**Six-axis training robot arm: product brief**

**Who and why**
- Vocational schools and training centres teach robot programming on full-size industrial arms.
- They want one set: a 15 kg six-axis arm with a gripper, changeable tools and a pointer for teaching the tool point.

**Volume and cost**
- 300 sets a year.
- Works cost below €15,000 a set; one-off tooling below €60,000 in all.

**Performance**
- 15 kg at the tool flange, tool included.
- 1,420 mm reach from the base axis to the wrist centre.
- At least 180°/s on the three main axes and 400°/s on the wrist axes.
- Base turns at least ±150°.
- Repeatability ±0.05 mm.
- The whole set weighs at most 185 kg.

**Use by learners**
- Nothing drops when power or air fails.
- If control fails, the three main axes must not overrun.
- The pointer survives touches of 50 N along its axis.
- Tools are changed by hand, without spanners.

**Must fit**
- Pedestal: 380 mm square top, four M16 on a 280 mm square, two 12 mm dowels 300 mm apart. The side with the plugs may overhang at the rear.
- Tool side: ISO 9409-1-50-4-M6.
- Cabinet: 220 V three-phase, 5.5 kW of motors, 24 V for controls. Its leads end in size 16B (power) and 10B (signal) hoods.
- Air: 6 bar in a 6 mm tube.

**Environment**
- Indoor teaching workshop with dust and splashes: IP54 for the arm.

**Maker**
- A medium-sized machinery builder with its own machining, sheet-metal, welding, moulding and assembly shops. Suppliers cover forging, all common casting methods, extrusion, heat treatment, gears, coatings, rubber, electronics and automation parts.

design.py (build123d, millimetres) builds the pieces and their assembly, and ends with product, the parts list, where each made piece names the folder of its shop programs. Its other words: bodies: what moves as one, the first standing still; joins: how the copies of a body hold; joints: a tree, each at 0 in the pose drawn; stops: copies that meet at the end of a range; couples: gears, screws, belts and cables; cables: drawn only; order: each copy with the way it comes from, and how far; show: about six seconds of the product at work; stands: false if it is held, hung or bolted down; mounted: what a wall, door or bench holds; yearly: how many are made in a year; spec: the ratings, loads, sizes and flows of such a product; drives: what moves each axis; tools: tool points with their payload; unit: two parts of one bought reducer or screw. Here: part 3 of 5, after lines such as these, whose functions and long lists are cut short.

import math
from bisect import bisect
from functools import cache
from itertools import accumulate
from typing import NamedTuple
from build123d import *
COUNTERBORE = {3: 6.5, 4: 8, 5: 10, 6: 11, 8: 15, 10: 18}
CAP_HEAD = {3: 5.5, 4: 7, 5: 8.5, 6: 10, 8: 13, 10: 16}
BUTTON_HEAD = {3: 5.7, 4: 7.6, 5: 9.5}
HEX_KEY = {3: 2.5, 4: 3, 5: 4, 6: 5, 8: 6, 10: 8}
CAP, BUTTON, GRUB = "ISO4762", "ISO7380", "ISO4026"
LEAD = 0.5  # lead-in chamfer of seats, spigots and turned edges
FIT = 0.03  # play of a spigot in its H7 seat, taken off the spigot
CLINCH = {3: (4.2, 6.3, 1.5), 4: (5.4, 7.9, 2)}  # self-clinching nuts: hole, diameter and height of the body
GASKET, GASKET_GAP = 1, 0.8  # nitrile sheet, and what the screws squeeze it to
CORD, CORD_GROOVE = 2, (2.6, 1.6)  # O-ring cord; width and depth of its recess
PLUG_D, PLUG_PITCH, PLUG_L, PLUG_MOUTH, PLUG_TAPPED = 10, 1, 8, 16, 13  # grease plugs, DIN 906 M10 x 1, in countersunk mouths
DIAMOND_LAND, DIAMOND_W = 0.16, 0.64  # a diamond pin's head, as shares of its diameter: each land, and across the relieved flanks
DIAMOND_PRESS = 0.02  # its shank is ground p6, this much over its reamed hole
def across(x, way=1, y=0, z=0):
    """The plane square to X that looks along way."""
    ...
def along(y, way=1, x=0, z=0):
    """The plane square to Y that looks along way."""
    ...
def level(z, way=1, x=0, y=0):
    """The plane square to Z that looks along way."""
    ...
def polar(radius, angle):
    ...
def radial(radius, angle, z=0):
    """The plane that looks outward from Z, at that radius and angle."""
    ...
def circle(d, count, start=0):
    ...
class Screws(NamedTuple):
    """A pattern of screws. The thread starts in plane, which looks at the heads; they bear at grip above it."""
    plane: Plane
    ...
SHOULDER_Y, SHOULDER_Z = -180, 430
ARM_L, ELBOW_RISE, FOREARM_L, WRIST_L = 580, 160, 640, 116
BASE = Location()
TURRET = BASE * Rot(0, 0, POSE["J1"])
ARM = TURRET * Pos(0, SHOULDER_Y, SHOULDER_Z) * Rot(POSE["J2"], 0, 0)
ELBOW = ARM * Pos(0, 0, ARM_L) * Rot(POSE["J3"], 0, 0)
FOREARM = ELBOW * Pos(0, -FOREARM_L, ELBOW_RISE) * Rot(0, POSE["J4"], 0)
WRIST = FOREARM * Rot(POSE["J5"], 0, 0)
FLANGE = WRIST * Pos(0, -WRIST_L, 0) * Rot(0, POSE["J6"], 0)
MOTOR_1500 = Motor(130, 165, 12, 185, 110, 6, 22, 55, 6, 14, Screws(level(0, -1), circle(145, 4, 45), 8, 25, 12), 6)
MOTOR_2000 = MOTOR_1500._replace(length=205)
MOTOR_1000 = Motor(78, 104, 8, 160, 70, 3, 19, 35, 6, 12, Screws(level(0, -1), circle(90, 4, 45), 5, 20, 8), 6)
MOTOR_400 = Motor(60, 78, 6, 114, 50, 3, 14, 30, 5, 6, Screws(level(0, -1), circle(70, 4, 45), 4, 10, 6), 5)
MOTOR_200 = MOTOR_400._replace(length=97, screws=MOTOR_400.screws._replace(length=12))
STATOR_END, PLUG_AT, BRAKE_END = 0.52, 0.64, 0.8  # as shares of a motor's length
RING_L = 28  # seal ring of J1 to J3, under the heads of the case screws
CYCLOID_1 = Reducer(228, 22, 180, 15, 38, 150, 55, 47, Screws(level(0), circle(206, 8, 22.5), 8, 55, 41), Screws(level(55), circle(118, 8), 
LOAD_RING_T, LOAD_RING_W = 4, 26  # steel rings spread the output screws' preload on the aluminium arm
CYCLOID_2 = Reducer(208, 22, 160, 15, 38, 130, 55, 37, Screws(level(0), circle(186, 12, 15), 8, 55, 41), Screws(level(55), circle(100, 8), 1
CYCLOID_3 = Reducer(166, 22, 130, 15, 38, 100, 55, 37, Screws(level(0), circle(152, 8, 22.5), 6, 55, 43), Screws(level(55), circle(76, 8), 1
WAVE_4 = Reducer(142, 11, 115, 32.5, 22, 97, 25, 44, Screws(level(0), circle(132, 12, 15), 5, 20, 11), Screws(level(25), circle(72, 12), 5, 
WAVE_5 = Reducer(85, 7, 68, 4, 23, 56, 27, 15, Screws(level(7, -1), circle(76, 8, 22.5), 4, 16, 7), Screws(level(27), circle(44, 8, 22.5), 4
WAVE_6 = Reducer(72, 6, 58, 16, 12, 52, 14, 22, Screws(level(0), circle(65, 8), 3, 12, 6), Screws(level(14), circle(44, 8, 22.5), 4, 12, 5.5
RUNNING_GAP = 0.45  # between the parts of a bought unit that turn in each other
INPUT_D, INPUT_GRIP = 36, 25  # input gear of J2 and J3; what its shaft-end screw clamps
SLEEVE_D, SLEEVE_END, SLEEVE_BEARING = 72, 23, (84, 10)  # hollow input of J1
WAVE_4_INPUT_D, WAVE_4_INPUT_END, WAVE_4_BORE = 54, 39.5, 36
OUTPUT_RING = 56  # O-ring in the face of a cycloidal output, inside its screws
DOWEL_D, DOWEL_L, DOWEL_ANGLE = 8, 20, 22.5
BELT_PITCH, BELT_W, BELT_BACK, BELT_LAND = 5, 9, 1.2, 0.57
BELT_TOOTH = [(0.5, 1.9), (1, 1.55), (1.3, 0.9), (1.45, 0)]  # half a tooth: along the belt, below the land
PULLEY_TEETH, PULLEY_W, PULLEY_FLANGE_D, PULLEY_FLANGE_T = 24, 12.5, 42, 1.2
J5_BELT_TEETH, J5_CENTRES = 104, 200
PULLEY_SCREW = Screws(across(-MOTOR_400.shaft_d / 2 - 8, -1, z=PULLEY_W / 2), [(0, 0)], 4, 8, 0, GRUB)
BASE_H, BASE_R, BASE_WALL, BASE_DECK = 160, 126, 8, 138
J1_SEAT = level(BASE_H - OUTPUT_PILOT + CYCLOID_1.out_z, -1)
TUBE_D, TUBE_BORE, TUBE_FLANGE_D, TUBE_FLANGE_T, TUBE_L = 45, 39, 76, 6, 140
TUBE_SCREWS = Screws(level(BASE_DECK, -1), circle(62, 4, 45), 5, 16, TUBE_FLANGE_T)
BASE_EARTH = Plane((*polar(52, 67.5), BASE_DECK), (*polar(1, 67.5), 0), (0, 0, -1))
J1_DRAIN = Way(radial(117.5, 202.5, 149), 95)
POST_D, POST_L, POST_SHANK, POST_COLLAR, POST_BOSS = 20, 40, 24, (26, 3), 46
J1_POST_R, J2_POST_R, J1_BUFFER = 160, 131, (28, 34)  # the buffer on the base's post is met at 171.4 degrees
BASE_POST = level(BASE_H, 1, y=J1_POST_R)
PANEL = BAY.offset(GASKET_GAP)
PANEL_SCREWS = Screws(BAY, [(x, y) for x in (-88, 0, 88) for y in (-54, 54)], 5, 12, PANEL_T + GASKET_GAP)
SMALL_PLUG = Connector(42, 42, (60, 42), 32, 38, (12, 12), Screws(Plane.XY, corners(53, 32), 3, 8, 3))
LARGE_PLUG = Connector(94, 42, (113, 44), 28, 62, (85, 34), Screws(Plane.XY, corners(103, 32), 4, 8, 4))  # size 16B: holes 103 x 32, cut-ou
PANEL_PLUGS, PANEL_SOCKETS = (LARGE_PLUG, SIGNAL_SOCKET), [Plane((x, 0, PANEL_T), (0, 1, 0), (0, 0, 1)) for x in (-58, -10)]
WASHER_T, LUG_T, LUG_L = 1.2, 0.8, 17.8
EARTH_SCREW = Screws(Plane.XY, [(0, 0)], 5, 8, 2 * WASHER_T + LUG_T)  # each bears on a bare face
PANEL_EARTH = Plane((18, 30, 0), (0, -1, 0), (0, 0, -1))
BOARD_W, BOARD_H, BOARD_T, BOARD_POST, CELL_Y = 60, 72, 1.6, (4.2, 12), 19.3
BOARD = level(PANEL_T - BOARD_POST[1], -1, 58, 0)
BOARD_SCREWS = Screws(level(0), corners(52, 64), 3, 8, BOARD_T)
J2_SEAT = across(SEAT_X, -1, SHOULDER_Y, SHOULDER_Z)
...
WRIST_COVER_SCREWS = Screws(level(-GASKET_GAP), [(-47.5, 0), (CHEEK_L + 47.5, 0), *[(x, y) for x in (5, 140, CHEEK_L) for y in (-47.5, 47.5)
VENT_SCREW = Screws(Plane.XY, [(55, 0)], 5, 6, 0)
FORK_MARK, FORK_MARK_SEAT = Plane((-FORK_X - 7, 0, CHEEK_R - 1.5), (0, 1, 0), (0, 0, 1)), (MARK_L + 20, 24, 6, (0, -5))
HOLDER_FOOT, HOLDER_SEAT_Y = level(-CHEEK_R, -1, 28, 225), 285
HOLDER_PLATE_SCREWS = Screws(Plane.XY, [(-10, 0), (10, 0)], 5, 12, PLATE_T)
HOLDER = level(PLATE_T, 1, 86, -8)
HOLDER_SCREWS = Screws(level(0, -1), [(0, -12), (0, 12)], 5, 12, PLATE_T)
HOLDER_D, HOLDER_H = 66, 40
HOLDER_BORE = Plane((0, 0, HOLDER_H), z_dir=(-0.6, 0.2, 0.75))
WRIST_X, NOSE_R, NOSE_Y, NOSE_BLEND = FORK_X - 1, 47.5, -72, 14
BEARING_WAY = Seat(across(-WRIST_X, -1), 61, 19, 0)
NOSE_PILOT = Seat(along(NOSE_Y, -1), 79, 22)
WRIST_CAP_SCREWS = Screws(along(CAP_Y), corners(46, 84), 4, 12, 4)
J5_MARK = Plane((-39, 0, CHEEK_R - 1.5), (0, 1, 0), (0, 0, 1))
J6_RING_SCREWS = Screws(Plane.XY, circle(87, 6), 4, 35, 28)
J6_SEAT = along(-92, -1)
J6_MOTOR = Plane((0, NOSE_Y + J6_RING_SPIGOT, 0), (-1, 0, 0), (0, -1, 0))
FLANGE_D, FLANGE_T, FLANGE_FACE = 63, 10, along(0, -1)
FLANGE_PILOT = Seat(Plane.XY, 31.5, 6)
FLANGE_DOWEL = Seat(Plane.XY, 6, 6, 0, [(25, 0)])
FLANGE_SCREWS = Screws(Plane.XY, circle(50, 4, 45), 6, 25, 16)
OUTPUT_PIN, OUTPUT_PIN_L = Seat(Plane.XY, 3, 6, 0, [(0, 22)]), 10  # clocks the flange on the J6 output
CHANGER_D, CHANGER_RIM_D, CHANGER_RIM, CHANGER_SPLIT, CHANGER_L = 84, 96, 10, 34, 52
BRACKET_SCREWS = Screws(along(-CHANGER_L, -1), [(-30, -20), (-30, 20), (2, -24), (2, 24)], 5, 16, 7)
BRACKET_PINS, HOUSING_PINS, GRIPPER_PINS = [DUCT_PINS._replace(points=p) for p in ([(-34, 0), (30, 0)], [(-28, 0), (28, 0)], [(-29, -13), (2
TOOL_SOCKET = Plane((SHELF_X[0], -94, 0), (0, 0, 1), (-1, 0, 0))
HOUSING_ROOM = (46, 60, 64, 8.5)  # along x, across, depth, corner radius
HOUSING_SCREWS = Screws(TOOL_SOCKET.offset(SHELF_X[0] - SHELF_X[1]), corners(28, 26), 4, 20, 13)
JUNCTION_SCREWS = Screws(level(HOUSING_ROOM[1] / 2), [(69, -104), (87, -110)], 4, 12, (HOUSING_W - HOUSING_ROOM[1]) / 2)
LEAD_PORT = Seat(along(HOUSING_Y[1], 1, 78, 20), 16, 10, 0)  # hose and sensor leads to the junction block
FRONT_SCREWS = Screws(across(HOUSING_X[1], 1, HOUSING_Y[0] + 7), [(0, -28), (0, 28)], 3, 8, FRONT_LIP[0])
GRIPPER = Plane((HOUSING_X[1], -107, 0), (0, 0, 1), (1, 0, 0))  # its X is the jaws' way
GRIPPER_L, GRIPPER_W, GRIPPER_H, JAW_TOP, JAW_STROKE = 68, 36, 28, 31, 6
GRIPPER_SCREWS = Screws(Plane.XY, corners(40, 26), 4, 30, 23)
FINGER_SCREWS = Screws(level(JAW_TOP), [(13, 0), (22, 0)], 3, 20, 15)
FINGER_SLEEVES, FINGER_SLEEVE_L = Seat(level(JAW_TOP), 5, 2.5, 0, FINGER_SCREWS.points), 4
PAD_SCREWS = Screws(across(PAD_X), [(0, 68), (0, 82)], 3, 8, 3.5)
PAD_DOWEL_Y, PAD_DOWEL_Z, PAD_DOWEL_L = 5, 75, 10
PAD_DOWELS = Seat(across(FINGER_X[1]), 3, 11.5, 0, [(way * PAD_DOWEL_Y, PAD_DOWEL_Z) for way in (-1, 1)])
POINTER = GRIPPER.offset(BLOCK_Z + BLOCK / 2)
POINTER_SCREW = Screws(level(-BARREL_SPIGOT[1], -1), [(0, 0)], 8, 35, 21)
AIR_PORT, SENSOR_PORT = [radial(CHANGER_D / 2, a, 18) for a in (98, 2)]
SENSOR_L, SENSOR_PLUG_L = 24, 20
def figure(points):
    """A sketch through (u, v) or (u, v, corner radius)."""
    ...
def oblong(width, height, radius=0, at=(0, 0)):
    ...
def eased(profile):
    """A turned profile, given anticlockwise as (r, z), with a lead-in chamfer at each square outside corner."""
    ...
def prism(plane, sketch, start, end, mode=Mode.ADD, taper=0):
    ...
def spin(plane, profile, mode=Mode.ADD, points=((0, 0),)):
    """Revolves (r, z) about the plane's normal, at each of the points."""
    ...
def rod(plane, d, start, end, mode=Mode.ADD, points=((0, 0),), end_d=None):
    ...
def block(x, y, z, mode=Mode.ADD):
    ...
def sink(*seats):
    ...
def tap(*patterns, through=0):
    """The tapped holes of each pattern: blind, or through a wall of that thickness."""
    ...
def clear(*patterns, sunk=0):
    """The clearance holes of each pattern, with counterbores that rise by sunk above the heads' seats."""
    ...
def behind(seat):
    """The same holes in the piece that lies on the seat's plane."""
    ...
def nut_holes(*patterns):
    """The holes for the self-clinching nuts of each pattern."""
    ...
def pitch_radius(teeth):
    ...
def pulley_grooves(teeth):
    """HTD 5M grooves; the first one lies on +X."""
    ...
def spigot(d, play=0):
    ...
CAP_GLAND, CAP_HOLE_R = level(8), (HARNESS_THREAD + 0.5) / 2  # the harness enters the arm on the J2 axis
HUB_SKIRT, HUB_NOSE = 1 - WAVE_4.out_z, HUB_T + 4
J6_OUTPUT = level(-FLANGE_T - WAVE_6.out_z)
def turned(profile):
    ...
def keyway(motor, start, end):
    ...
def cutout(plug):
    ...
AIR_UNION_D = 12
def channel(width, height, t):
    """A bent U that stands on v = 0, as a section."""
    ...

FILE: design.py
def make_box_foot():
    with BuildPart() as foot:
        prism(Plane((0, 0, 0), (1, 0, 0), (0, 1, 0)), channel(BOX_FOOT_W, BOX_FOOT_H, SHEET), *BOX_FOOT_Y)
        clear(BOX_SCREWS)
        rod(Plane.XY, TIP_HOLE_D, -SHEET, 0, Mode.SUBTRACT, TIP_HOLES)
    return foot.part


BOX_INSIDE = BOX_W - 2 * SHEET - 2 * BEND_R - 1  # the width of the end walls, which fold up between the sides
BOX_NOSE_H = BOX_NOSE - 2
BOX_SIDE = [(BOX_FRONT + 4, -1), (BOX_BACK - 4, -1), (BOX_BACK - 4, BOX_H), (BOX_BROW, BOX_H), (BOX_FRONT + 4, BOX_NOSE + polar(4, BOX_SLOPE)[1] / polar(1, BOX_SLOPE)[0])]


def make_valve_box():
    t, r = SHEET, BEND_R
    with BuildPart() as sides:
        prism(along(0, -1), channel(BOX_W, BOX_H, t), -BOX_BACK, -BOX_FRONT)
        prism(across(0), figure(BOX_SIDE), -BOX_W, BOX_W, Mode.INTERSECT)
    with BuildPart() as box:
        add(sides.part)
        ends = [(BOX_FRONT, BOX_NOSE_H), (BOX_FRONT, 0, r + t), (BOX_BACK, 0, r + t), (BOX_BACK, BOX_H), (BOX_BACK - t, BOX_H), (BOX_BACK - t, t, r), (BOX_FRONT + t, t, r), (BOX_FRONT + t, BOX_NOSE_H)]
        prism(across(0), figure(ends), -BOX_INSIDE / 2, BOX_INSIDE / 2)
        rod(BOX_GLAND, BOX_GLAND_HOLE, -t - 1, 1, Mode.SUBTRACT)
        clear(BOX_SCREWS)
        sink(BOX_BLANKS, *nut_holes(*BOX_LID_SCREWS, *FLOOR_SCREWS))
    return box.part


def make_socket_plate():
    """The box's sloping front, welded in between its sides."""
    with BuildPart() as plate:
        prism(Plane.XY, oblong(BOX_W - 2 * SHEET, SLOPE_L, 0, (-BOX_SOCKET.origin.X, 0)), -SHEET, 0)
        prism(Plane.XY, cutout(LARGE_PLUG), -SHEET, 0, Mode.SUBTRACT)
        sink(*nut_holes(LARGE_PLUG.screws))
    return plate.part


def make_box_lid():
    with BuildPart() as cover:
        prism(along(0, 1, z=BOX_LID_Z), channel(BOX_W + 2 * BOX_LID_T, BOX_LID_H, BOX_LID_T), *BOX_LID_Y)
        clear(*BOX_LID_SCREWS)
    return cover.part


def make_battery_board():
    with BuildPart() as board:
        prism(Plane.XY, oblong(BOARD_W, BOARD_H), 0, BOARD_T)
        rod(Plane.XY, 3.2, 0, BOARD_T, Mode.SUBTRACT, BOARD_SCREWS.points)
        rod(level(0, 1, y=CELL_Y), 2.6, 0, BOARD_T, Mode.SUBTRACT, [(-23.25, 6), (23.25, -6)])  # pegs of the AA cell's holder
    return board.part


# ---------------------------------------------------------------- bought parts


def hexagon(across_flats):
    with BuildSketch() as sketch:
        RegularPolygon(across_flats / 2, 6, major_radius=False)
    return sketch.sketch


@cache
def make_screw(kind, d, length):
    r, tip = d / 2, min(0.12 * d, 0.6)
    shank = [(0, -length), (r - tip, -length), (r, tip - length), (r, 0)]
    with BuildPart() as screw:
        if kind == CAP:
            top, head = d, CAP_HEAD[d] / 2
            spin(Plane.XY, [*shank, (head, 0), (head, 0.9 * d), (0.9 * head, d), (0, d)])
        elif kind == BUTTON:
            top, head = 0.55 * d, BUTTON_HEAD[d] / 2
            spin(Plane.XY, [*shank, (head, 0), (head, 0.15 * top), (0.9 * head, 0.4 * top), (0.4 * head, top), (0, top)])
        else:
            top = 0
            spin(Plane.XY, [*shank, (0, 0)])
        key = HEX_KEY[d] if kind == CAP else d / 2 + 0.5 * (kind == BUTTON)
        prism(level(top), hexagon(key), -(0.35 if kind == BUTTON else 0.55) * d, 0, Mode.SUBTRACT)
    return screw.part


def make_dowel(d, length):  # ISO 2338
    return turned([(0, 0), (0.4 * d, 0), (d / 2, 0.1 * d), (d / 2, length - 0.1 * d), (0.4 * d, length), (0, length)])


def make_diamond_pin(d, length):
    """The lower half is pressed in. The head bears on two lands that look along Y, and lets its hole lie 0.09 off along X."""
    r, head, half, land, waist = (d + DIAMOND_PRESS) / 2, spigot(d), length / 2, DIAMOND_LAND * d / 2, DIAMOND_W * d / 2
    edge = math.sqrt(head**2 - land**2)
    with BuildPart() as pin:
        spin(Plane.XY, [(0, 0), (0.4 * d, 0), (r, 0.1 * d), (r, half), (head, half), (head, length - 0.2 * d), (0.35 * d, length), (0, length)])
        for way in (1, -1):
            prism(level(half), figure([(way * u, way * v) for u, v in ((land, -edge), (d, -edge), (d, edge), (land, edge), (waist, 0))]), 0, half, Mode.SUBTRACT)
    return pin.part


def make_o_ring(bore):
    with BuildPart() as ring:
        Torus((bore + CORD) / 2, CORD / 2)
    return ring.part


def make_lip_seal(d, outer, w):
    """The air side lies on Z = 0."""
    r, big = d / 2, outer / 2
    return turned([(r + 0.22 * w, 0), (big - 0.5, 0), (big, 0.1 * w), (big, 0.9 * w), (big - 0.5, w), (big - 2.2, w), (big - 2.2, 0.28 * w), (r + 0.36 * w, 0.28 * w), (r + 0.36 * w, 0.95 * w), (r + 0.23 * w, 0.95 * w), (r, 0.72 * w), (r + 0.2 * w, 0.28 * w)])


def octagon(across_flats):
    with BuildSketch() as sketch:
        RegularPolygon(across_flats / 2, 8, major_radius=False, rotation=22.5)
    return sketch.sketch


def make_motor_stator(m):
    end = -STATOR_END * m.length
    with BuildPart() as stator:
        prism(Plane.XY, oblong(m.frame, m.frame), -m.flange_t, 0)
        rod(Plane.XY, m.corner_d, -m.flange_t, 0, Mode.INTERSECT)
        spin(Plane.XY, eased([(0, end), ((m.pilot_d - FIT) / 2, end), ((m.pilot_d - FIT) / 2, m.pilot_h), (0, m.pilot_h)]))
        prism(Plane.XY, octagon(m.frame), end, -m.flange_t)
        rod(Plane.XY, m.frame / 2 + 2 * RUNNING_GAP, end, -m.flange_t - 6, Mode.SUBTRACT)
        rod(Plane.XY, m.shaft_d + 0.1, end, m.pilot_h, Mode.SUBTRACT)
        clear(m.screws)
    return stator.part


def plug_points(m):
    """The middles of the power plug and the encoder plug."""
    return [(m.frame / 2 + m.plug / 2, s * (m.plug / 2 + 2.5), -PLUG_AT * m.length) for s in (1, -1)]


def make_motor_brake(m):
    front, back = -STATOR_END * m.length, -BRAKE_END * m.length
    with BuildPart() as brake:
        prism(Plane.XY, octagon(m.frame), back, front)
        for x, y, z in plug_points(m):
            block((m.frame / 2, x + m.plug / 2), (y - m.plug / 2 - 1.5, y + m.plug / 2 + 1.5), (z - m.plug, z + m.plug))
        rod(Plane.XY, 0.7 * m.frame + 1, front - 10.5, front - 5.5, Mode.SUBTRACT)  # the friction disc's room
        rod(Plane.XY, m.shaft_d + 0.1, back, front, Mode.SUBTRACT)
    return brake.part


def make_motor_encoder(m):
    front, r = -BRAKE_END * m.length, 0.38 * m.frame
    return turned([(0, -m.length), (r, -m.length, 3), (r, front), (r - 3, front), (r - 3, 8 - m.length), (0, 8 - m.length)])


def shaft_key(m, end):
    prism(across(m.shaft_d / 2, 1), figure([(-m.key / 2, end - 0.6 * m.shaft_l), (m.key / 2, end - 0.6 * m.shaft_l), (m.key / 2, end - 2), (-m.key / 2, end - 2)]), -m.key / 2, m.key / 2 - 0.5)


def end_screw(m, grip):
    return Screws(level(m.shaft_l), [(0, 0)], m.end_thread, grip + (10 if m.end_thread == 6 else 9), grip)


def make_motor_rotor(m):
    front, back, r = -STATOR_END * m.length, -BRAKE_END * m.length, m.shaft_d / 2
    magnets, lining, code = m.frame / 4, 0.35 * m.frame, 0.28 * m.frame
    with BuildPart() as rotor:
        spin(Plane.XY, [(0, back - 5), (code, back - 5), (code, back - 3), (r, back - 3), (r, front - 10), (lining, front - 10), (lining, front - 6), (r, front - 6), (r, front + 1), (magnets, front + 1), (magnets, -m.flange_t - 7), (r, -m.flange_t - 7), (r, m.shaft_l - LEAD), (r - LEAD, m.shaft_l), (0, m.shaft_l)])
        shaft_key(m, m.shaft_l)
        tap(end_screw(m, 0))
    return rotor.part


def main_bearing(unit, gap=0):
    """The section of the rollers that locate a reducer's output in its case both ways; with a gap, that of their race."""
    r, half = unit.out_d / 2, (unit.body_d - unit.out_d) / 6
    z, half = unit.nose - half - 2, half + gap * math.sqrt(2)
    return [(r - 0.5, z - half - 0.5), (r + half, z), (r - 0.5, z + half + 0.5)]


def make_reducer_case(unit, floor=None, shaft_d=0):
    """With a floor, the back is closed round a shaft."""
    with BuildPart() as case:
        r, big, bore = (unit.body_d - FIT) / 2, unit.flange_d / 2, unit.out_d / 2 + RUNNING_GAP
        inside = [(bore, floor), (shaft_d / 2 + RUNNING_GAP, floor), (shaft_d / 2 + RUNNING_GAP, -unit.depth)] if floor is not None else [(bore, -unit.depth)]
        spin(Plane.XY, eased([(r, -unit.depth), (r, 0), (big, 0), (big, unit.flange_t), (r, unit.flange_t), (r, unit.nose), (bore, unit.nose), *inside]))
        spin(Plane.XY, main_bearing(unit, RUNNING_GAP), Mode.SUBTRACT)
        clear(unit.case._replace(plane=Plane.XY, grip=unit.flange_t))
    return case.part


def make_cycloid_carrier(unit):
    """The carrier, with the bores of its three cranks."""
    r, hole = (unit.out_d - FIT) / 2, unit.hole / 2
    with BuildPart() as carrier:
        spin(Plane.XY, eased([(hole, 2 - unit.depth), (r, 2 - unit.depth), (r, unit.out_z), (hole, unit.out_z)]))
        spin(Plane.XY, main_bearing(unit))
        if unit is CYCLOID_1:
            rod(Plane.XY, SLEEVE_D + 2 * RUNNING_GAP, -unit.depth, 0, Mode.SUBTRACT)
            rod(Plane.XY, SLEEVE_BEARING[0] + 0.1, -0.05, SLEEVE_BEARING[1] + 0.05, Mode.SUBTRACT)
        rod(Plane.XY, 0.16 * unit.out_d, -unit.depth, 30, Mode.SUBTRACT, circle(0.76 * unit.out_d, 3))
        spin(level(unit.out_z), [(OUTPUT_RING / 2 + u, v) for u, v in ((0, 0), (0, -CORD_GROOVE[1]), (CORD_GROOVE[0], -CORD_GROOVE[1]), (CORD_GROOVE[0], 0))], Mode.SUBTRACT)
        tap(unit.out)
        rod(level(unit.out_z), DOWEL_D, -DOWEL_L / 2, 0, Mode.SUBTRACT, [polar(unit.out.points[0][0], DOWEL_ANGLE)])
    return carrier.part


def make_j1_input_sleeve():
    with BuildPart() as sleeve:
        spin(Plane.XY, eased([(24, -SLEEVE_END), (SLEEVE_D / 2, -SLEEVE_END), (SLEEVE_D / 2, 0), (SLEEVE_BEARING[0] / 2, 0), (SLEEVE_BEARING[0] / 2, SLEEVE_BEARING[1]), (24, SLEEVE_BEARING[1])]))
        tap(GEAR_SCREWS.on(level(-SLEEVE_END, -1)))
    return sleeve.part


def make_input_gear(m):
    """In the motor's coordinates: a keyed sleeve and the pinion that drives the cranks' gears."""
    end = m.shaft_l + INPUT_GRIP
    with BuildPart() as gear:
        spin(Plane.XY, eased([(m.shaft_d / 2, 12), (INPUT_D / 2, 12), (INPUT_D / 2, m.shaft_l + 8), (12, m.shaft_l + 8), (12, end), (3.3, end), (3.3, m.shaft_l), (m.shaft_d / 2, m.shaft_l)]))
        keyway(m, 11, m.shaft_l)
    return gear.part


def make_flexspline(unit, back, *pins):
    """The output disc on its crossed rollers, and the thin cup that reaches back to the wave generator."""
    r, floor = unit.out_d / 2, unit.out_z - max(11, unit.out.drilled + 1)
    with BuildPart() as cup:
        spin(Plane.XY, eased([(unit.hole / 2, floor), (r - 1, floor), (r - 1, back), (r, back), (r, unit.out_z), (unit.hole / 2, unit.out_z)]))
        spin(Plane.XY, main_bearing(unit))
        tap(unit.out)
        sink(*[pin.on(unit.out.plane) for pin in pins])
    return cup.part


def make_j4_wave_generator():
    r, cam, end = WAVE_4.hole / 2 - RUNNING_GAP, WAVE_4.out_d / 2 - 1.5, -WAVE_4_INPUT_END
    with BuildPart() as shaft:
        spin(Plane.XY, eased([(WAVE_4_BORE / 2, end), (WAVE_4_INPUT_D / 2, end), (WAVE_4_INPUT_D / 2, -24), (cam, -24), (cam, -11), (r, -11), (r, WAVE_4.out_z - 1), (WAVE_4_BORE / 2, WAVE_4.out_z - 1)]))
        tap(J4_PULLEY_SCREWS.on(level(end)))
    return shaft.part


def make_j5_wave_generator():
    """Its shaft looks along +Z, like the motor's."""
    r, cam, end = MOTOR_400.shaft_d / 2, WAVE_5.out_d / 2 - 1.5, 17
    with BuildPart() as shaft:
        spin(Plane.XY, eased([(0, -20), (r, -20), (r, -10), (cam, -10), (cam, -2), (r, -2), (r, end), (0, end)]))
        block((r - 2, r + 2), (-MOTOR_400.key / 2, MOTOR_400.key / 2), (5, end - 1))
    return shaft.part


J6_HUB_GRIP = 3


def make_j6_wave_generator():
    """In the motor's coordinates."""
    m, hub, cam = MOTOR_200, WAVE_6.hole / 2 - RUNNING_GAP, WAVE_6.out_d / 2 - 1.5
    with BuildPart() as shaft:
        spin(Plane.XY, eased([(m.shaft_d / 2, 10), (hub, 10), (hub, 19), (cam, 19), (cam, 27), (hub, 27), (hub, m.shaft_l + J6_HUB_GRIP), (2.75, m.shaft_l + J6_HUB_GRIP), (2.75, m.shaft_l), (m.shaft_d / 2, m.shaft_l)]))
        keyway(m, 9, m.shaft_l)
    return shaft.part


def make_motor_pulley():
    with BuildPart() as pulley:
        rod(Plane.XY, 2 * (pitch_radius(PULLEY_TEETH) - BELT_LAND), 0, PULLEY_W)
        prism(Plane.XY, pulley_grooves(PULLEY_TEETH), 0, PULLEY_W, Mode.SUBTRACT)
        for z in (0, PULLEY_W - PULLEY_FLANGE_T):
            rod(Plane.XY, PULLEY_FLANGE_D, z, z + PULLEY_FLANGE_T)
        rod(Plane.XY, MOTOR_400.shaft_d, 0, PULLEY_W, Mode.SUBTRACT)
        keyway(MOTOR_400, 0, PULLEY_W)
        rod(PULLEY_SCREW.plane, PULLEY_SCREW.d, -10, 6, Mode.SUBTRACT)
    return pulley.part


def make_belt(first, second, centres, teeth):
    """Round a pulley of first teeth at the origin and one of second teeth on +X; a tooth lies on -X."""
    r1, r2 = pitch_radius(first), pitch_radius(second)
    lean = math.asin((r1 - r2) / centres)
    wrap, run = r1 * (math.pi / 2 + lean), centres * math.cos(lean)
    half = wrap + run + r2 * (math.pi / 2 - lean)

    def point(s, h):  # s along the belt from -X, h outside its pitch line
        s = (s + half) % (2 * half) - half
        side, s = math.copysign(1, s), abs(s)
        if s < wrap:
            return -(r1 + h) * math.cos(s / r1), side * (r1 + h) * math.sin(s / r1)
        if s < wrap + run:
            return (r1 + h) * math.sin(lean) + (s - wrap) * math.cos(lean), side * ((r1 + h) * math.cos(lean) - (s - wrap) * math.sin(lean))
        return centres + (r2 + h) * math.cos((half - s) / r2), side * (r2 + h) * math.sin((half - s) / r2)

    tooth = [(-u, depth) for u, depth in BELT_TOOTH[::-1]] + BELT_TOOTH
    inside = Wire.make_polygon([point(2 * half * k / teeth + u, -BELT_LAND - depth + 0.05) for k in range(teeth) for u, depth in tooth])
    a, b, c, e = [point(s, BELT_BACK) for s in (wrap, wrap + run, -wrap - run, -wrap)]
    back = Wire([Edge.make_line(a, b), Edge.make_three_point_arc(b, point(half, BELT_BACK), c), Edge.make_line(c, e), Edge.make_three_point_arc(e, point(0, BELT_BACK), a)])
    with BuildPart() as belt:
        prism(Plane.XY, Face(back, [inside]), -BELT_W / 2, BELT_W / 2)
    return belt.part


def make_bearing_ring(size, inner):
    bore, outside, width = size
    pitch, ball = (bore + outside) / 4, (outside - bore) / 8
    r0, r1 = (bore / 2, pitch - 0.6 * ball) if inner else (pitch + 0.6 * ball, outside / 2)
    with BuildPart() as ring:
        spin(Plane.XY, eased([(r0, 0), (r1, 0), (r1, width), (r0, width)]))
        with Locations((0, 0, width / 2)):
            Torus(pitch, ball + 0.05, mode=Mode.SUBTRACT)
            if inner:  # the balls
                Torus(pitch - 0.1, ball)
    return ring.part


STANDOFF_THREAD = J4_PLATE_SCREWS._replace(plane=level(STANDOFF_L), points=[(0, 0)])


def make_standoff():
    with BuildPart() as standoff:
        prism(Plane.XY, hexagon(8), 0, STANDOFF_L)
        rod(Plane.XY, J4_STANDOFFS.d, -J4_STANDOFFS.length, 0)
        tap(STANDOFF_THREAD)
    return standoff.part


def make_board_post():
    return turned([(1.5, 0), (BOARD_POST[0] / 2, 0), (BOARD_POST[0] / 2, BOARD_POST[1]), (1.5, BOARD_POST[1])])


def make_clinch_nut(d):
    hole, body, height = CLINCH[d]
    return turned([(d / 2, -0.9), (hole / 2, -0.9), (hole / 2, 0), (body / 2, 0), (body / 2, height), (d / 2, height)])


def make_tool_grommet():
    r = LEAD_PORT.d / 2
    return turned([(r - 1.5, -8), (r - 0.5, -8), (r + 0.2, -7), (r + 0.2, 0), (r + 2.5, 0), (r + 2.5, 2), (r - 1.5, 2)])


def make_lock_washer():  # DIN 127 B, M5
    return turned([(2.55, 0), (4.6, 0), (4.6, WASHER_T), (2.55, WASHER_T)])


def make_earth_lug():
    with BuildPart() as lug:
        rod(Plane.XY, 9.5, 0, LUG_T)
        block((0, 8), (-1.7, 1.7), (0, LUG_T))
        rod(across(0, z=2), 4.9, 7.3, LUG_L)
        rod(across(0, z=2), 3.2, 12, LUG_L, Mode.SUBTRACT)
        rod(Plane.XY, 5.3, 0, LUG_T, Mode.SUBTRACT)
    return lug.part


def make_buffer(b):
    r, head, edge = b.core / 2 - 0.4, b.core / 2 + 1.6, (b.d - b.core) / 5  # 3 % under its sleeve
    return turned([(r, 0), (b.d / 2, 0, edge), (b.d / 2, b.length, edge), (head, b.length), (head, b.length - 3), (r, b.length - 3)])


def make_j1_buffer():
    d, length = J1_BUFFER
    return turned([(POST_D / 2 - 0.2, 0), (d / 2, 0, 1), (d / 2, length, 1), (POST_D / 2 - 0.2, length)])


def make_grease_plug():
    with BuildPart() as plug:
        spin(Plane.XY, eased([(0, -PLUG_L), (PLUG_D / 2, -PLUG_L), (PLUG_D / 2, 0), (0, 0)]))
        prism(Plane.XY, hexagon(5), -4, 0, Mode.SUBTRACT)
    return plug.part


def make_wear_sleeve():
    r = DUCT_SPIGOT_D / 2 - 0.02
    return turned([(r, 0), (r + SLEEVE_T, 0), (r + SLEEVE_T, SLEEVE_L), (r, SLEEVE_L)])


def make_access_plug():
    r = DUCT_ACCESS.d / 2
    return turned([(0, -30), (r - 0.4, -30), (r + 0.15, -27), (r + 0.3, 0), (0, 0)])


def make_blanking_plug():
    r = BOX_BLANKS.d / 2
    return turned([(0, 0), (r - 2, 0), (r - 2, -6), (r - 0.5, -6), (r + 0.2, -4), (r + 0.2, 0), (BLANK_D / 2, 0), (BLANK_D / 2, 2, 1.5), (0, 2)])


def make_finger_sleeve():
    r = (FINGER_SLEEVES.d - 0.01) / 2
    return turned([(1.6, 0), (r, 0), (r, FINGER_SLEEVE_L), (1.6, FINGER_SLEEVE_L)])


def make_conduit_clamp():
    with BuildPart() as clamp:
        prism(along(0, -1), figure([(-CLAMP_L / 2, 0), (CLAMP_L / 2, 0), (CLAMP_L / 2, CLAMP_H, 3), (-CLAMP_L / 2, CLAMP_H, 3)]), -CLAMP_W / 2, CLAMP_W / 2)
        rod(along(0, z=CLAMP_AXIS), THIN_CONDUIT + 0.6, -CLAMP_W, CLAMP_W, Mode.SUBTRACT)
        clear(CLAMP_SCREWS, sunk=8)
    return clamp.part


def gland_bore(thread):
    return thread - 7


def make_gland(thread, conduit):
    r, bore = thread / 2, gland_bore(thread) / 2
    with BuildPart() as gland:
        prism(Plane.XY, hexagon(thread + 7), 0, 6)
        spin(Plane.XY, [(0, -GLAND_SHANK), (r, -GLAND_SHANK), (r, 1), (r + 3, 1), (r + 3, 22), (r + 4.5, 22), (r + 4.5, 27), (r + 2.5, GLAND_L), (0, GLAND_L)])
        spin(Plane.XY, [(0, -GLAND_SHANK), (bore, -GLAND_SHANK), (bore, GLAND_SOCKET), (conduit / 2 + 0.5, GLAND_SOCKET), (conduit / 2 + 0.5, GLAND_L), (0, GLAND_L)], Mode.SUBTRACT)
    return gland.part


def make_gland_nut(thread, wall):
    with BuildPart() as nut:
        prism(Plane.XY, hexagon(thread + 7), -wall - 6, -wall)
        rod(Plane.XY, thread, -GLAND_SHANK - 1, 0, Mode.SUBTRACT)
    return nut.part


def make_wear_ball():
    r = BALL_D / 2
    with BuildPart() as ball:
        Sphere(r)
        spin(along(0), [(r - 1, -0.4), (r + 1, -0.4), (r + 1, 0.4), (r - 1, 0.4)], Mode.SUBTRACT)
        prism(across(0), oblong(16, 13, 1.5), r - 5, r + 0.5)
        spin(Plane.XY, [(0, -30), (17.5, -30), (THICK_CONDUIT / 2, -3), (THICK_CONDUIT / 2, 3), (17.5, 30), (0, 30)], Mode.SUBTRACT)
    return ball.part


def make_conduit_holder():
    with BuildPart() as holder:
        spin(HOLDER_BORE, [(0, -24), (HOLDER_D / 2 - 8, -24), (HOLDER_D / 2, -10, 8), (HOLDER_D / 2, 10, 8), (HOLDER_D / 2 - 6, 22), (0, 22)])
        prism(Plane.XY, oblong(24, 44, 6), 0, HOLDER_H - 14)
        spin(HOLDER_BORE, [(0, -50), (24, -50), (THICK_CONDUIT / 2 + 1, -8), (THICK_CONDUIT / 2 + 1, 8), (24, 50), (0, 50)], Mode.SUBTRACT)
        tap(HOLDER_SCREWS)
    return holder.part


def make_socket(plug):
    """Bulkhead housing with its contact insert and locking lever."""
    t = plug.screws.grip
    with BuildPart() as socket:
        prism(Plane.XY, oblong(*plug.flange, 3), 0, t)
        prism(Plane.XY, oblong(plug.length, plug.width - 2, 4), t, plug.base_h)
        prism(Plane.XY, oblong(*plug.tail, 3), -12, 0)
        prism(Plane.XY, oblong(plug.length - 7, plug.width - 9, 2), plug.base_h - 10, plug.base_h, Mode.SUBTRACT)
        for way in (1, -1):
            prism(across(way * plug.length / 2, way), figure([(-7, way * 9, 3), (7, way * 9, 3), (11, way * (plug.base_h + 10), 6), (-11, way * (plug.base_h + 10), 6)]), 0, 3)
        clear(plug.screws)
    return socket.part


def make_hood(plug):
    """Hood with its insert and the conduit's gland."""
    top = plug.base_h + plug.hood_h
    with BuildPart() as hood:
        prism(Plane.XY, oblong(plug.length - 0.4, plug.width + 4, 3), plug.base_h, top)
        chamfer(hood.edges().group_by(Axis.Z)[-1], 2)
        prism(Plane.XY, oblong(plug.length - 7.4, plug.width - 9.4, 2), plug.base_h - 10, plug.base_h)
        rod(Plane.XY, 36, top, top + 8)
        prism(Plane.XY, hexagon(42), top + 5, top + 15)
        spin(level(top + 15), [(0, 0), (21, 0), (21, 9), (19, 9), (19, 11), (21, 11), (21, 20), (17, HOOD_GLAND - 15), (0, HOOD_GLAND - 15)])
        rod(Plane.XY, THICK_CONDUIT + 1, top + 12, top + HOOD_GLAND, Mode.SUBTRACT)
    return hood.part


def make_air_union():
    with BuildPart() as union:
        prism(Plane.XY, hexagon(15), 0, 5)
        rod(Plane.XY, AIR_UNION_D, -14, 14)
        rod(Plane.XY, 6.2, -14, 14, Mode.SUBTRACT)
    return union.part


def make_valve():
    with BuildPart() as valve:
        block((-35, 42), (-13.5, 13.5), (0, VALVE_SCREWS.grip))
        block((42, 68), (-11, 15), (0, 18))
        block((46, 66), (15, 32), (1, 17))
        clear(VALVE_SCREWS)
    return valve.part


def make_terminal_strip():
    with BuildPart() as strip:
        block((-42, 42), (-9, 9), (0, TERMINAL_SCREWS.grip))
        for k in range(8):
            block((8 * k - 31, 8 * k - 25), (-9, 9), (0, 16))
        clear(TERMINAL_SCREWS)
    return strip.part


def make_junction_block():
    wall = HOUSING_ROOM[1] / 2
    with BuildPart() as junction:
        block((64, 92), (-122, -92), (wall - 16, wall))
        tap(JUNCTION_SCREWS)
    return junction.part


GUIDE_PINS, PLATE_THREADS = circle(66, 2, 90), BRACKET_SCREWS._replace(plane=level(CHANGER_L))


def make_changer_master():
    with BuildPart() as master:
        r, pilot = CHANGER_D / 2, spigot(FLANGE_PILOT.d)
        spin(Plane.XY, eased([(0, -5), (pilot, -5), (pilot, 0), (CHANGER_RIM_D / 2, 0), (CHANGER_RIM_D / 2, CHANGER_RIM), (r, CHANGER_RIM), (r, CHANGER_SPLIT), (14, CHANGER_SPLIT), (14, 40), (16, 42), (14, 44), (14, 47), (0, 47)]))
        rod(Plane.XY, FLANGE_DOWEL.d - FIT, -5, 0, points=FLANGE_DOWEL.points)
        rod(Plane.XY, 6, CHANGER_SPLIT, CHANGER_SPLIT + 10, points=GUIDE_PINS)
        clear(FLANGE_SCREWS, sunk=20)
        prism(radial(CHANGER_RIM_D / 2, 50, CHANGER_RIM / 2), oblong(12, 3), -3, 1, Mode.SUBTRACT)
        for port, d in ((AIR_PORT, 5), (SENSOR_PORT, 8)):
            rod(port, 14, -0.5, 3, Mode.SUBTRACT)
            rod(port, d, -9, 0, Mode.SUBTRACT)
    return master.part


def make_changer_tool_plate():
    with BuildPart() as plate:
        spin(Plane.XY, eased([(14.1, CHANGER_SPLIT), (CHANGER_D / 2, CHANGER_SPLIT), (CHANGER_D / 2, CHANGER_L), (0, CHANGER_L), (0, 48), (16.1, 48), (16.1, 42), (14.1, 40)]))
        rod(Plane.XY, 6.1, CHANGER_SPLIT, CHANGER_SPLIT + 11, Mode.SUBTRACT, GUIDE_PINS)
        rod(Plane.XY, COUNTERBORE[FLANGE_SCREWS.d], CHANGER_SPLIT, CHANGER_L, Mode.SUBTRACT, FLANGE_SCREWS.points)
        rod(Plane.XY, 10, CHANGER_SPLIT + 3, CHANGER_L - 3, Mode.SUBTRACT, [polar(CHANGER_D / 2 - 1, a) for a in (23, 103)])
        tap(PLATE_THREADS)
        sink(BRACKET_PINS.on(PLATE_THREADS.plane))
    return plate.part


def make_air_elbow():
    with BuildPart() as elbow:
        prism(Plane.XY, hexagon(8), -0.5, 3)
        rod(Plane.XY, 5, -4.5, 0)
        rod(Plane.XY, 9, 3, 14)
        rod(across(0, z=9), 10.5, 0, 16)
        rod(across(0, z=9), 6.1, 6, 16, Mode.SUBTRACT)
    return elbow.part


def make_lock_sensor():
    return turned([(0, -8), (4, -8), (4, -0.5), (6, -0.5), (6, 4), (4, 4), (4, SENSOR_L), (0, SENSOR_L)])


def make_sensor_plug():
    return turned([(0, SENSOR_L), (6, SENSOR_L), (6, SENSOR_L + SENSOR_PLUG_L, 4), (0, SENSOR_L + SENSOR_PLUG_L)])


JAW_X, JAW_W, RACK_R = (8, 26), 12, 3


def make_gripper_body():
    reach, half = JAW_X[1] + JAW_STROKE, JAW_W / 2 + 0.05
    with BuildPart() as body:
        prism(Plane.XY, oblong(GRIPPER_L, GRIPPER_W, 1.5), 0, GRIPPER_H)
        block((-reach, reach), (-half, half), (5.95, GRIPPER_H), Mode.SUBTRACT)
        block((-reach, reach), (-half - 2, half + 2), (17.95, 22.05), Mode.SUBTRACT)
        spin(Plane.XY, [(0, 0.95), (2.55, 0.95), (2.55, 3.05), (1.55, 3.05), (1.55, 6), (0, 6)], Mode.SUBTRACT)
        clear(GRIPPER_SCREWS, sunk=6)
        sink(behind(GRIPPER_PINS))
        for way in (1, -1):  # the guide's ends, each shut by a stop plate
            prism(across(way * GRIPPER_L / 2, way), figure([(u, way * v) for u, v in ((-3, 11), (3, 11), (3, 16), (8, 16), (8, 24), (-8, 24), (-8, 16), (-3, 16))]), -1, 1, Mode.SUBTRACT)
        front = along(GRIPPER_W / 2)
        spin(front, [(1.2, -1), (3, -1), (3, 1), (1.2, 1)], Mode.SUBTRACT, [(-14, -8), (14, -8)])  # the plugged air ports
        rod(front, 3, -2, 1, Mode.SUBTRACT, [(0, -21)])
        prism(front, oblong(GRIPPER_L + 2, 0.6, 0, (0, -14)), -0.4, 1, Mode.SUBTRACT)  # the seam of the cylinder's cover
    return body.part


def make_gripper_jaw():
    with BuildPart() as jaw:
        block(JAW_X, (-JAW_W / 2, JAW_W / 2), (13, JAW_TOP))
        block(JAW_X, (-JAW_W / 2 - 2, JAW_W / 2 + 2), (18, 22))
        block(JAW_X, (RACK_R, JAW_W / 2), (6, 13))
        block((-14, JAW_X[1]), (RACK_R, JAW_W / 2), (6, 12))  # piston and rack
        tap(FINGER_SCREWS)
        sink(FINGER_SLEEVES._replace(depth=FINGER_SLEEVE_L / 2))
    return jaw.part


def make_gripper_pinion():
    return turned([(0, 1), (2.5, 1), (2.5, 3), (1.5, 3), (1.5, 6), (RACK_R - 0.1, 6), (RACK_R - 0.1, 12), (0, 12)])


# ---------------------------------------------------------------- where things stand


def place(frame, *steps):
    for step in steps:
        frame = frame * (step.location if isinstance(step, Plane) else step)
    return frame


def xyz(frame, *point):
    return [round(v, 3) for v in (frame * Pos(*point or (0, 0, 0))).position]


def heading(frame, *way):
    """A direction of the frame; its Z if none is given."""
    return [round(v, 6) for v in ((frame * Pos(*way or (0, 0, 1))).position - frame.position).normalized()]


FLIP, HALF_TURN = Rot(180, 0, 0), Rot(0, 0, 180)
CYCLOIDS = {"J1": CYCLOID_1, "J2": CYCLOID_2, "J3": CYCLOID_3}
REDUCERS = {**CYCLOIDS, "J4": WAVE_4, "J5": WAVE_5, "J6": WAVE_6}
CASE = {"J1": place(TURRET, J1_SEAT), "J2": place(TURRET, J2_SEAT), "J3": place(ELBOW, J3_SEAT), "J4": place(ELBOW, J4_SEAT), "J5": place(FOREARM, J5_SEAT), "J6": place(WRIST, J6_SEAT)}
OUTPUT = {"J1": place(BASE, J1_SEAT), "J2": place(ARM, ARM_HUBS[0]), "J3": place(ARM, ARM_HUBS[1]), "J4": place(FOREARM, HUB.offset(-WAVE_4.out_z)), "J5": place(WRIST, J5_SEAT), "J6": place(FLANGE, FLANGE_FACE, J6_OUTPUT)}
MOTORS = {"J1": MOTOR_1500, "J2": MOTOR_2000, "J3": MOTOR_1000, "J4": MOTOR_400, "J5": MOTOR_400, "J6": MOTOR_200}
STATOR = {"J1": place(TURRET, J1_MOTOR), "J2": place(TURRET, J2_MOTOR), "J3": place(ELBOW, J3_MOTOR), "J4": place(ELBOW, J4_MOTOR), "J5": place(FOREARM, J5_MOTOR), "J6": place(WRIST, J6_MOTOR)}
ROTOR = {**STATOR, "J4": STATOR["J4"] * Rot(0, 0, 180 / PULLEY_TEETH)}

J1_INPUT = TURRET * Rot(0, 0, 180 / GEAR_TEETH)
J5_INPUT = CASE["J5"] * FLIP
PULLEYS = [ROTOR["J4"] * Pos(0, 0, J4_MOTOR.origin.Y - J4_BELT.origin.Y - PULLEY_W / 2), *[place(FOREARM, J5_BELT, Pos(x, 0, -PULLEY_W / 2)) for x in (J5_CENTRES, 0)]]
POSTS = [place(BASE, BASE_POST), *[place(TURRET, p) for p in (TURRET_POST, *J2_POSTS)]]
COVERS = [place(TURRET, J1_COVER), place(TURRET, J2_COVER), place(ELBOW, J3_COVER), *[place(FOREARM, c) for c in WRIST_COVERS]]
BLADES, MARKS = [place(TURRET, J2_MARK), place(ELBOW, J3_MARK)], [place(WRIST, J5_MARK), place(FOREARM, FORK_MARK)]
BUFFERS = [place(ARM, J2_BUFFER), place(ELBOW, J3_BUFFER), place(ELBOW, J3_BOX_BUFFER)]
GREASE_PLUGS = [place(frame, way.plane.offset(-2)) for frame, way in ((TURRET, J1_INLET), (BASE, J1_DRAIN), (TURRET, J2_INLET), (ARM, ARM_DRAINS[0]), (ELBOW, J3_INLET), (ARM, ARM_DRAINS[1]))]
ON_LOAD_RINGS = {j: OUTPUT[j] * Pos(0, 0, CYCLOIDS[j].out_z + CYCLOIDS[j].out.grip - LOAD_RING_T) for j in ("J2", "J3")}
ON_PANEL, ON_BOX, ON_DUCT, ON_FLANGE, ON_GRIPPER = place(BASE, PANEL), place(ELBOW, BOX), ELBOW * DUCT, place(FLANGE, FLANGE_FACE), place(FLANGE, GRIPPER)
ON_NOSE, ON_HOLDER_PLATE, ON_POINTER = place(WRIST, NOSE_PILOT.plane), place(FOREARM, HOLDER_FOOT), place(FLANGE, POINTER)
SOCKETS = [*[place(ON_PANEL, s) for s in PANEL_SOCKETS], place(ON_BOX, BOX_SOCKET), place(FLANGE, TOOL_SOCKET)]
GLANDS = [place(TURRET, CONDUIT_PORT), place(ON_BOX, BOX_GLAND)]
HARNESS_GLANDS = [place(TURRET, HARNESS_PORT), place(ARM, CAP_PILOT.plane, CAP_GLAND)]
EARTHS = [place(ON_PANEL, PANEL_EARTH), place(BASE, BASE_EARTH), place(ARM, ARM_EARTH)]
JAWS = [ON_GRIPPER, ON_GRIPPER * HALF_TURN]
UNDER_GASKET = Pos(0, 0, -GASKET_GAP)
IN_RECESS = CORD_GROOVE[1] / 2
ON_DUCT_RING, ON_DUCT_LID = place(ARM, DUCT_RING_PILOT.plane), place(ON_DUCT, DUCT_LID_SCREWS.plane)
PINNED = [(place(ELBOW, DUCT_PAD), DUCT_PINS), (place(FLANGE, BRACKET_SCREWS.plane), BRACKET_PINS), (place(FLANGE, HOUSING_SCREWS.plane, FLIP), HOUSING_PINS), (ON_GRIPPER, GRIPPER_PINS)]
ACCESS_PLUG = place(ON_DUCT, DUCT_FLANGE_PLANE.offset(123), Pos(*DUCT_ACCESS.points[0]))


def behind_sheet(frame, *patterns):
    return [place(frame, s.plane, Pos(*p, -SHEET), FLIP) for s in patterns for p in s.points]


def ring_seal_size(unit):
    return unit.out_d, unit.body_d, unit.flange_t + RING_L - unit.nose


def ring_seal(joint):
    return CASE[joint] * Pos(0, 0, CYCLOIDS[joint].flange_t + RING_L) * FLIP


def clocking(frame, point, length, way=1):
    """Where a diamond pin stands: its head looks along way, and its lands lie square to the line to the pilot or the round dowel."""
    return place(frame, Plane((*point, -way * length / 2), (*point, 0), (0, 0, way)))


def output_dowel(joint):
    unit = CYCLOIDS[joint]
    return clocking(place(OUTPUT[joint], unit.out.plane), polar(unit.out.points[0][0], DOWEL_ANGLE), DOWEL_L)


FOREARM_PIN = clocking(place(FOREARM, FOREARM_DOWEL.plane), FOREARM_DOWEL.points[0], FOREARM_DOWEL_L, -1)
J6_PIN = clocking(place(ON_FLANGE, level(-FLANGE_T)), OUTPUT_PIN.points[0], OUTPUT_PIN_L, -1)
PADS_PINNED = [place(at, PAD_DOWELS.plane, Pos(0, PAD_DOWEL_Z, -PAD_DOWEL_L / 2 - 1)) for at in JAWS]


# What each set of screws holds: its frame and its pattern.
SCREWED = {
    **{f"{j} case": (CASE[j], unit.case) for j, unit in REDUCERS.items()},
    **{f"{j} output": (OUTPUT[j], unit.out) for j, unit in REDUCERS.items()},
    **{f"{j} motor": (STATOR[j], m.screws) for j, m in MOTORS.items()},
    **{f"{j} input": (ROTOR[j], end_screw(MOTORS[j], grip)) for j, grip in (("J2", INPUT_GRIP), ("J3", INPUT_GRIP), ("J6", J6_HUB_GRIP))},
    **{f"pulley {k}": (at, PULLEY_SCREW) for k, at in enumerate(PULLEYS, 1)},
    **{f"cover {k}": (at, s) for k, (at, s) in enumerate(zip(COVERS, (LARGE_COVER.screws, LARGE_COVER.screws, SMALL_COVER.screws, WRIST_COVER_SCREWS, WRIST_COVER_SCREWS)), 1)},
    **{f"vent {k}": (at * Pos(0, 0, cover[0]), VENT_SCREW) for k, (at, cover) in enumerate(zip(COVERS[3:], (BELT_COVER, CABLE_COVER)), 1)},
    **{f"mark {k}": (at, MARK_SCREWS) for k, at in enumerate(MARKS, 1)},
    **{f"blade {k}": (at, BLADE_SCREWS) for k, at in enumerate(BLADES, 1)},
    **{f"earth {k}": (at, EARTH_SCREW) for k, at in enumerate(EARTHS, 1)},
    **{f"buffer {k}": (at, size.screw) for k, (at, size) in enumerate(zip(BUFFERS, (J2_BUFFER_SIZE, J3_BUFFER_SIZE, J3_BUFFER_SIZE)), 1)},
    **{f"socket {k}": (at, plug.screws) for k, (at, plug) in enumerate(zip(SOCKETS, (*PANEL_PLUGS, LARGE_PLUG, SMALL_PLUG)), 1)},
    **{f"clamp {k}": (place(ARM, c), CLAMP_SCREWS) for k, c in enumerate(CLAMPS, 1)},
    **{f"valve {k}": (place(ON_BOX, v), VALVE_SCREWS) for k, v in enumerate(VALVES, 1)},
    **{f"box lid {k}": (ON_BOX, s) for k, s in enumerate(BOX_LID_SCREWS, 1)},
    **{f"finger {k}": (at, FINGER_SCREWS) for k, at in enumerate(JAWS, 1)},
    **{f"pad {k}": (at, PAD_SCREWS) for k, at in enumerate(JAWS, 1)},
    "J1 tube": (BASE, TUBE_SCREWS), "panel": (BASE, PANEL_SCREWS), "board": (place(ON_PANEL, BOARD), BOARD_SCREWS),
    "centre gear": (place(J1_INPUT, GEAR), GEAR_SCREWS), "pinion": (place(TURRET, PINION), PINION_SCREW),
    "shoulder cap": (ARM, CAP_SCREWS), "duct ring": (ARM, DUCT_RING_SCREWS), "arm lid": (ARM, ARM_LID_SCREWS),
    "J4 carrier": (ELBOW, CARRIER_SCREWS), "J4 plate": (ELBOW, J4_PLATE_SCREWS), "J4 pulley": (place(ELBOW, J4_PULLEY), J4_PULLEY_SCREWS), "rear cover": (ELBOW, REAR_SCREWS),
    "duct": (place(ELBOW, DUCT_PAD), DUCT_SCREWS), "duct lid": (ON_DUCT, DUCT_LID_SCREWS), "box": (ON_BOX, BOX_SCREWS), "terminals": (place(ON_BOX, TERMINALS), TERMINAL_SCREWS),
    "forearm": (FOREARM, FOREARM_SCREWS), "J5 plate": (FOREARM, J5_PLATE_SCREWS), "stub": (place(FOREARM, STUB), STUB_SCREWS),
    "holder plate": (ON_HOLDER_PLATE, HOLDER_PLATE_SCREWS), "holder": (place(ON_HOLDER_PLATE, HOLDER), HOLDER_SCREWS),
    "J6 ring": (ON_NOSE, J6_RING_SCREWS), "wrist cap": (WRIST, WRIST_CAP_SCREWS), "changer": (ON_FLANGE, FLANGE_SCREWS),
    "bracket": (FLANGE, BRACKET_SCREWS), "housing": (FLANGE, HOUSING_SCREWS), "junction": (FLANGE, JUNCTION_SCREWS), "front": (FLANGE, FRONT_SCREWS),
    "gripper": (ON_GRIPPER, GRIPPER_SCREWS), "pointer": (ON_POINTER, POINTER_SCREW),
}
SCREW_WORD = {CAP: "Cap screw", BUTTON: "Button screw", GRUB: "Set screw"}


def screw_name(s):
    return f"{SCREW_WORD[s.kind]} M{s.d}x{s.length}"


def screws(kind, d, length):
    """Every screw of one size, in the order of the table."""
    return [place(frame, s.plane, Pos(*p, s.grip)) * make_screw(kind, d, length) for frame, s in SCREWED.values() if (s.kind, s.d, s.length) == (kind, d, length) for p in s.points]


def screw_copies(held):
    own, before = SCREWED[held][1], list(SCREWED.values())[:list(SCREWED).index(held)]
    first = sum(len(s.points) for _, s in before if screw_name(s) == screw_name(own))
    return [f"{screw_name(own)}-{first + k + 1}" for k in range(len(own.points))]


# ---------------------------------------------------------------- cable ways
# A station is a body and a plane on the way that looks along it.


def laid(radius, *corners):
    """Straight runs with round corners through (body, frame, x, y, z[, radius]): a list of stations for each corner, on planes that don't twist."""
    points = [Vector(xyz(c[1], *c[2:5])) for c in corners]
    ways = [(b - a).normalized() for a, b in zip(points, points[1:])]
    side, out = Plane((0, 0, 0), z_dir=ways[0]).x_dir, []
    for corner, here, before, after in zip(corners, points, [ways[0], *ways], [*ways, ways[-1]]):
        r, turn = corner[5] if len(corner) > 5 else radius, before.get_angle(after)
        if turn < 0.1:
            out.append([(corner[0], Plane(here, side, after))])
            continue
        axis, start = Axis((0, 0, 0), before.cross(after)), here - before * r * math.tan(math.radians(turn / 2))
        inward = axis.direction.cross(before) * r
        steps = [turn * k / 2 for k in range(3)] if turn > 50 else [0, turn]
        out.append([(corner[0], Plane(start + inward - inward.rotate(axis, a), side.rotate(axis, a), before.rotate(axis, a))) for a in steps])
        side = side.rotate(axis, turn)
    return out


def strand(way, offset=(0, 0)):
    return [[body, xyz(plane.location, *offset, 0), heading(plane.location)] for corner in way for body, plane in corner]


def run(radius, body, frame, *corners):
    return strand(laid(radius, *[(body, frame, *c) for c in corners]))


def hung(first, last, *stations):
    """A free curve through (body, frame, x, y, z) that starts along first and ends along last."""
    points = [Vector(xyz(frame, *p)) for _, frame, *p in stations]
    chords = [b - a for a, b in zip(points, points[1:])]
    ways = [Vector(first), *[(a / a.length**2 + b / b.length**2).normalized() for a, b in zip(chords, chords[1:])], Vector(last)]
    return [[s[0], xyz(s[1], *s[2:]), [round(v, 6) for v in way]] for s, way in zip(stations, ways)]


def end(body, frame, point, way):
    return [[body, xyz(frame, *point), heading(frame, *way)]]


def cable(d, finish, *parts):
    return {"d": d, "finish": finish, "through": [station for part in parts for station in part]}


OUT, BACK = (0, 0, 1), (0, 0, -1)
EARTH_FINISH, LEAD_FINISH, AIR_FINISH, AIR_D, TOOL_AIR_D, IO_D, ENCODER_D, WIRE_D = "#9ab82a plastic", "black rubber", "#1478d2 plastic", 6, 4, 6, 4.5, 3
# A motor's lead is no jacketed cable: its thin-walled ETFE cores lie loose in a braided screen and sleeve, so that they can twist. Four of 2.5 mm2 and a brake pair make 8.
POWER_D = {"J1": 8, "J2": 8, "J3": 6, "J4": 5, "J5": 5, "J6": 5}
LOOP_X, LOOP_R = -335, 83  # the harness crosses J2 in a loop of conduit that ends on the axis, so that it twists and keeps its length
TRUNK = laid(
    32, ("base", BASE, 0, 44, 70), ("base", BASE, 0, 0, 70, 40), ("turret", TURRET, 0, 0, 276),
    ("turret", TURRET, 0, 0, 312), ("turret", TURRET, -25, -62, 312), ("turret", HARNESS_GLANDS[0], 0, 0, 12),
    ("turret", TURRET, LOOP_X, -62, 312, LOOP_R), ("turret", TURRET, LOOP_X, SHOULDER_Y, SHOULDER_Z, LOOP_R), ("arm", HARNESS_GLANDS[1], 0, 0, 12),
    ("arm", ARM, -173, 0, 0, 28), ("arm", ARM, -173, 42, 100), ("arm", ARM, -161, 25, 232), ("arm", ARM, -161, 25, 440), ("arm", ARM, -171, 25, 520), ("arm", ARM, -176, 0, ARM_L),
    ("elbow", ON_DUCT, -248, 0, 0), ("elbow", ON_DUCT, -248, 0, 188), ("elbow", ELBOW, -100, -109, 157),
    ("elbow", ELBOW, -46, -109, 157, 22), ("elbow", ELBOW, -46, -58, ELBOW_RISE, 22), ("elbow", ELBOW, 0, -58, ELBOW_RISE, 22), ("forearm", FOREARM, 0, 390, 0))
IN_TURRET, AT_PORT, AT_CAP, IN_ELBOW = 3, 5, 8, 18  # corners of the trunk
# Where each motor's pair leaves the trunk, and the places of its power and its encoder cable in the bundle.
BRANCH = {"J1": (IN_TURRET, polar(14, 210), polar(14.5, 150)), "J2": (IN_TURRET, polar(14, 30), polar(14.5, 330)), "J3": (IN_ELBOW, (8.5, 0), (0, -8.5)), "J4": (IN_ELBOW, (-8.5, 0), (0, 8.5)),
          "J5": (len(TRUNK), (-3, 3), (3, 3)), "J6": (len(TRUNK), (3, -3), (-3, -3))}
EARTH_PLACE = (-6.5, 6.5)
GROMMETS = [Plane(xyz(at, 0, 0, z), TRUNK[k][0][1].x_dir, TRUNK[k][0][1].z_dir).location for at, z, k in zip(HARNESS_GLANDS, (-GLAND_SHANK, GLAND_SOCKET), (AT_PORT, AT_CAP))]
IO_PLACE, AIR_PLACE = polar(14.5, 255), polar(14.5, 285)
HARNESS_CLAMPS = [Plane(xyz(at), plane.x_dir, plane.z_dir).location for at, (_, plane) in ((place(BASE, level(BASE_DECK - TUBE_FLANGE_T)), TRUNK[2][0]), (place(FOREARM, HUB.offset(HUB_NOSE)), TRUNK[-1][0]))]
ENCODER_PLUGS, SIGNAL_PLUG, PLUG_H = [(x, y) for x in (-12, 12) for y in (-24, -14, -4)], (0, 6), BOARD_T + 7


def harness_clamp(bore, way, holes):
    """It grips each cable in the mouth of a bore, so that the twist stays off the plugs; its flange looks along way."""
    r = bore / 2
    with BuildPart() as clamp:
        spin(level(0, way), [(0, -10), (r - 0.5, -10), (r + 0.2, -9), (r + 0.2, 0), (r + 1.8, 0), (r + 1.8, 3), (0, 3)])
        for at, d in holes:
            rod(Plane.XY, d, -11, 11, Mode.SUBTRACT, [at])
    return clamp.part


def motor_holes(*joints):
    return [hole for j in joints for hole in zip(BRANCH[j][1:], (POWER_D[j], ENCODER_D))]


def make_grommet():
    return harness_clamp(gland_bore(HARNESS_THREAD), -1, [*motor_holes("J3", "J4", "J5", "J6"), (EARTH_PLACE, WIRE_D)])


def make_j1_harness_clamp():
    return harness_clamp(TUBE_BORE, -1, [*motor_holes(*MOTORS), (IO_PLACE, IO_D), (AIR_PLACE, AIR_D), (EARTH_PLACE, WIRE_D)])


def make_j4_harness_clamp():
    return harness_clamp(ROLL_TUBE_BORE, 1, motor_holes("J5", "J6"))


J5_CLAMP, J5_CLAMP_T = across(-WRIST_X + BEARING_B + 1), 3
# Under the cable cover each J6 lead lies in a loose turn round the J5 axis, which winds up like a clock spring: its x, first radius and eighths of a turn
J5_LOOPS, J5_BEND = [(-75.5, 37.2, 11), (-70.5, 32, 7)], 15.5


def make_j5_harness_clamp():
    """It closes the way behind the wrist's bearing, and its boss grips the J6 leads inside the stub."""
    r = BEARING_WAY.d / 2
    with BuildPart() as clamp:
        spin(Plane.XY, [(0, -7), (12, -7), (13, 0), (r + 0.2, 0), (r + 0.2, J5_CLAMP_T - 1), (r - 0.5, J5_CLAMP_T), (0, J5_CLAMP_T)])
        for (_, y, _), d in zip(plug_points(MOTOR_200), (POWER_D["J6"], ENCODER_D)):
            rod(Plane.XY, d, -8, J5_CLAMP_T, Mode.SUBTRACT, [(0, -y)])
    return clamp.part


def clock_spring(x, first, eighths, plug):
    """From the cheek round the J5 axis, then over the middle and down through the stub toward the plug."""
    _, y, z = xyz(FOREARM.inverse() * plug)
    at, c = FOREARM * Rot(math.degrees(math.atan2(z, y)) + 135, 0, 0), J5_BEND - math.hypot(y, z) / math.sqrt(2)
    last, stations = J5_BEND + c * math.sqrt(2), end("forearm", FOREARM, (x, 70, 18), (0, -1, 0))
    for k in range(eighths, -1, -1):
        r, a = last + (first - last) * min(max(k - 3, 0) / 5, 1), 45 * (k + 1)
        stations += end("forearm", at, (x, *polar(r, a)), (0, *polar(1, a - 90)))
    for u, v in (polar(J5_BEND, a) for a in (0, -45, -90)):
        stations += end("forearm", at, (x, c + u, c + v), (0, v, -u))
    for u, v in (polar(J5_BEND, a) for a in (-135, -180)):
        stations += end("wrist", at, (x + J5_BEND + v, c + u, c - J5_BEND), (-u, v, 0))
    return stations
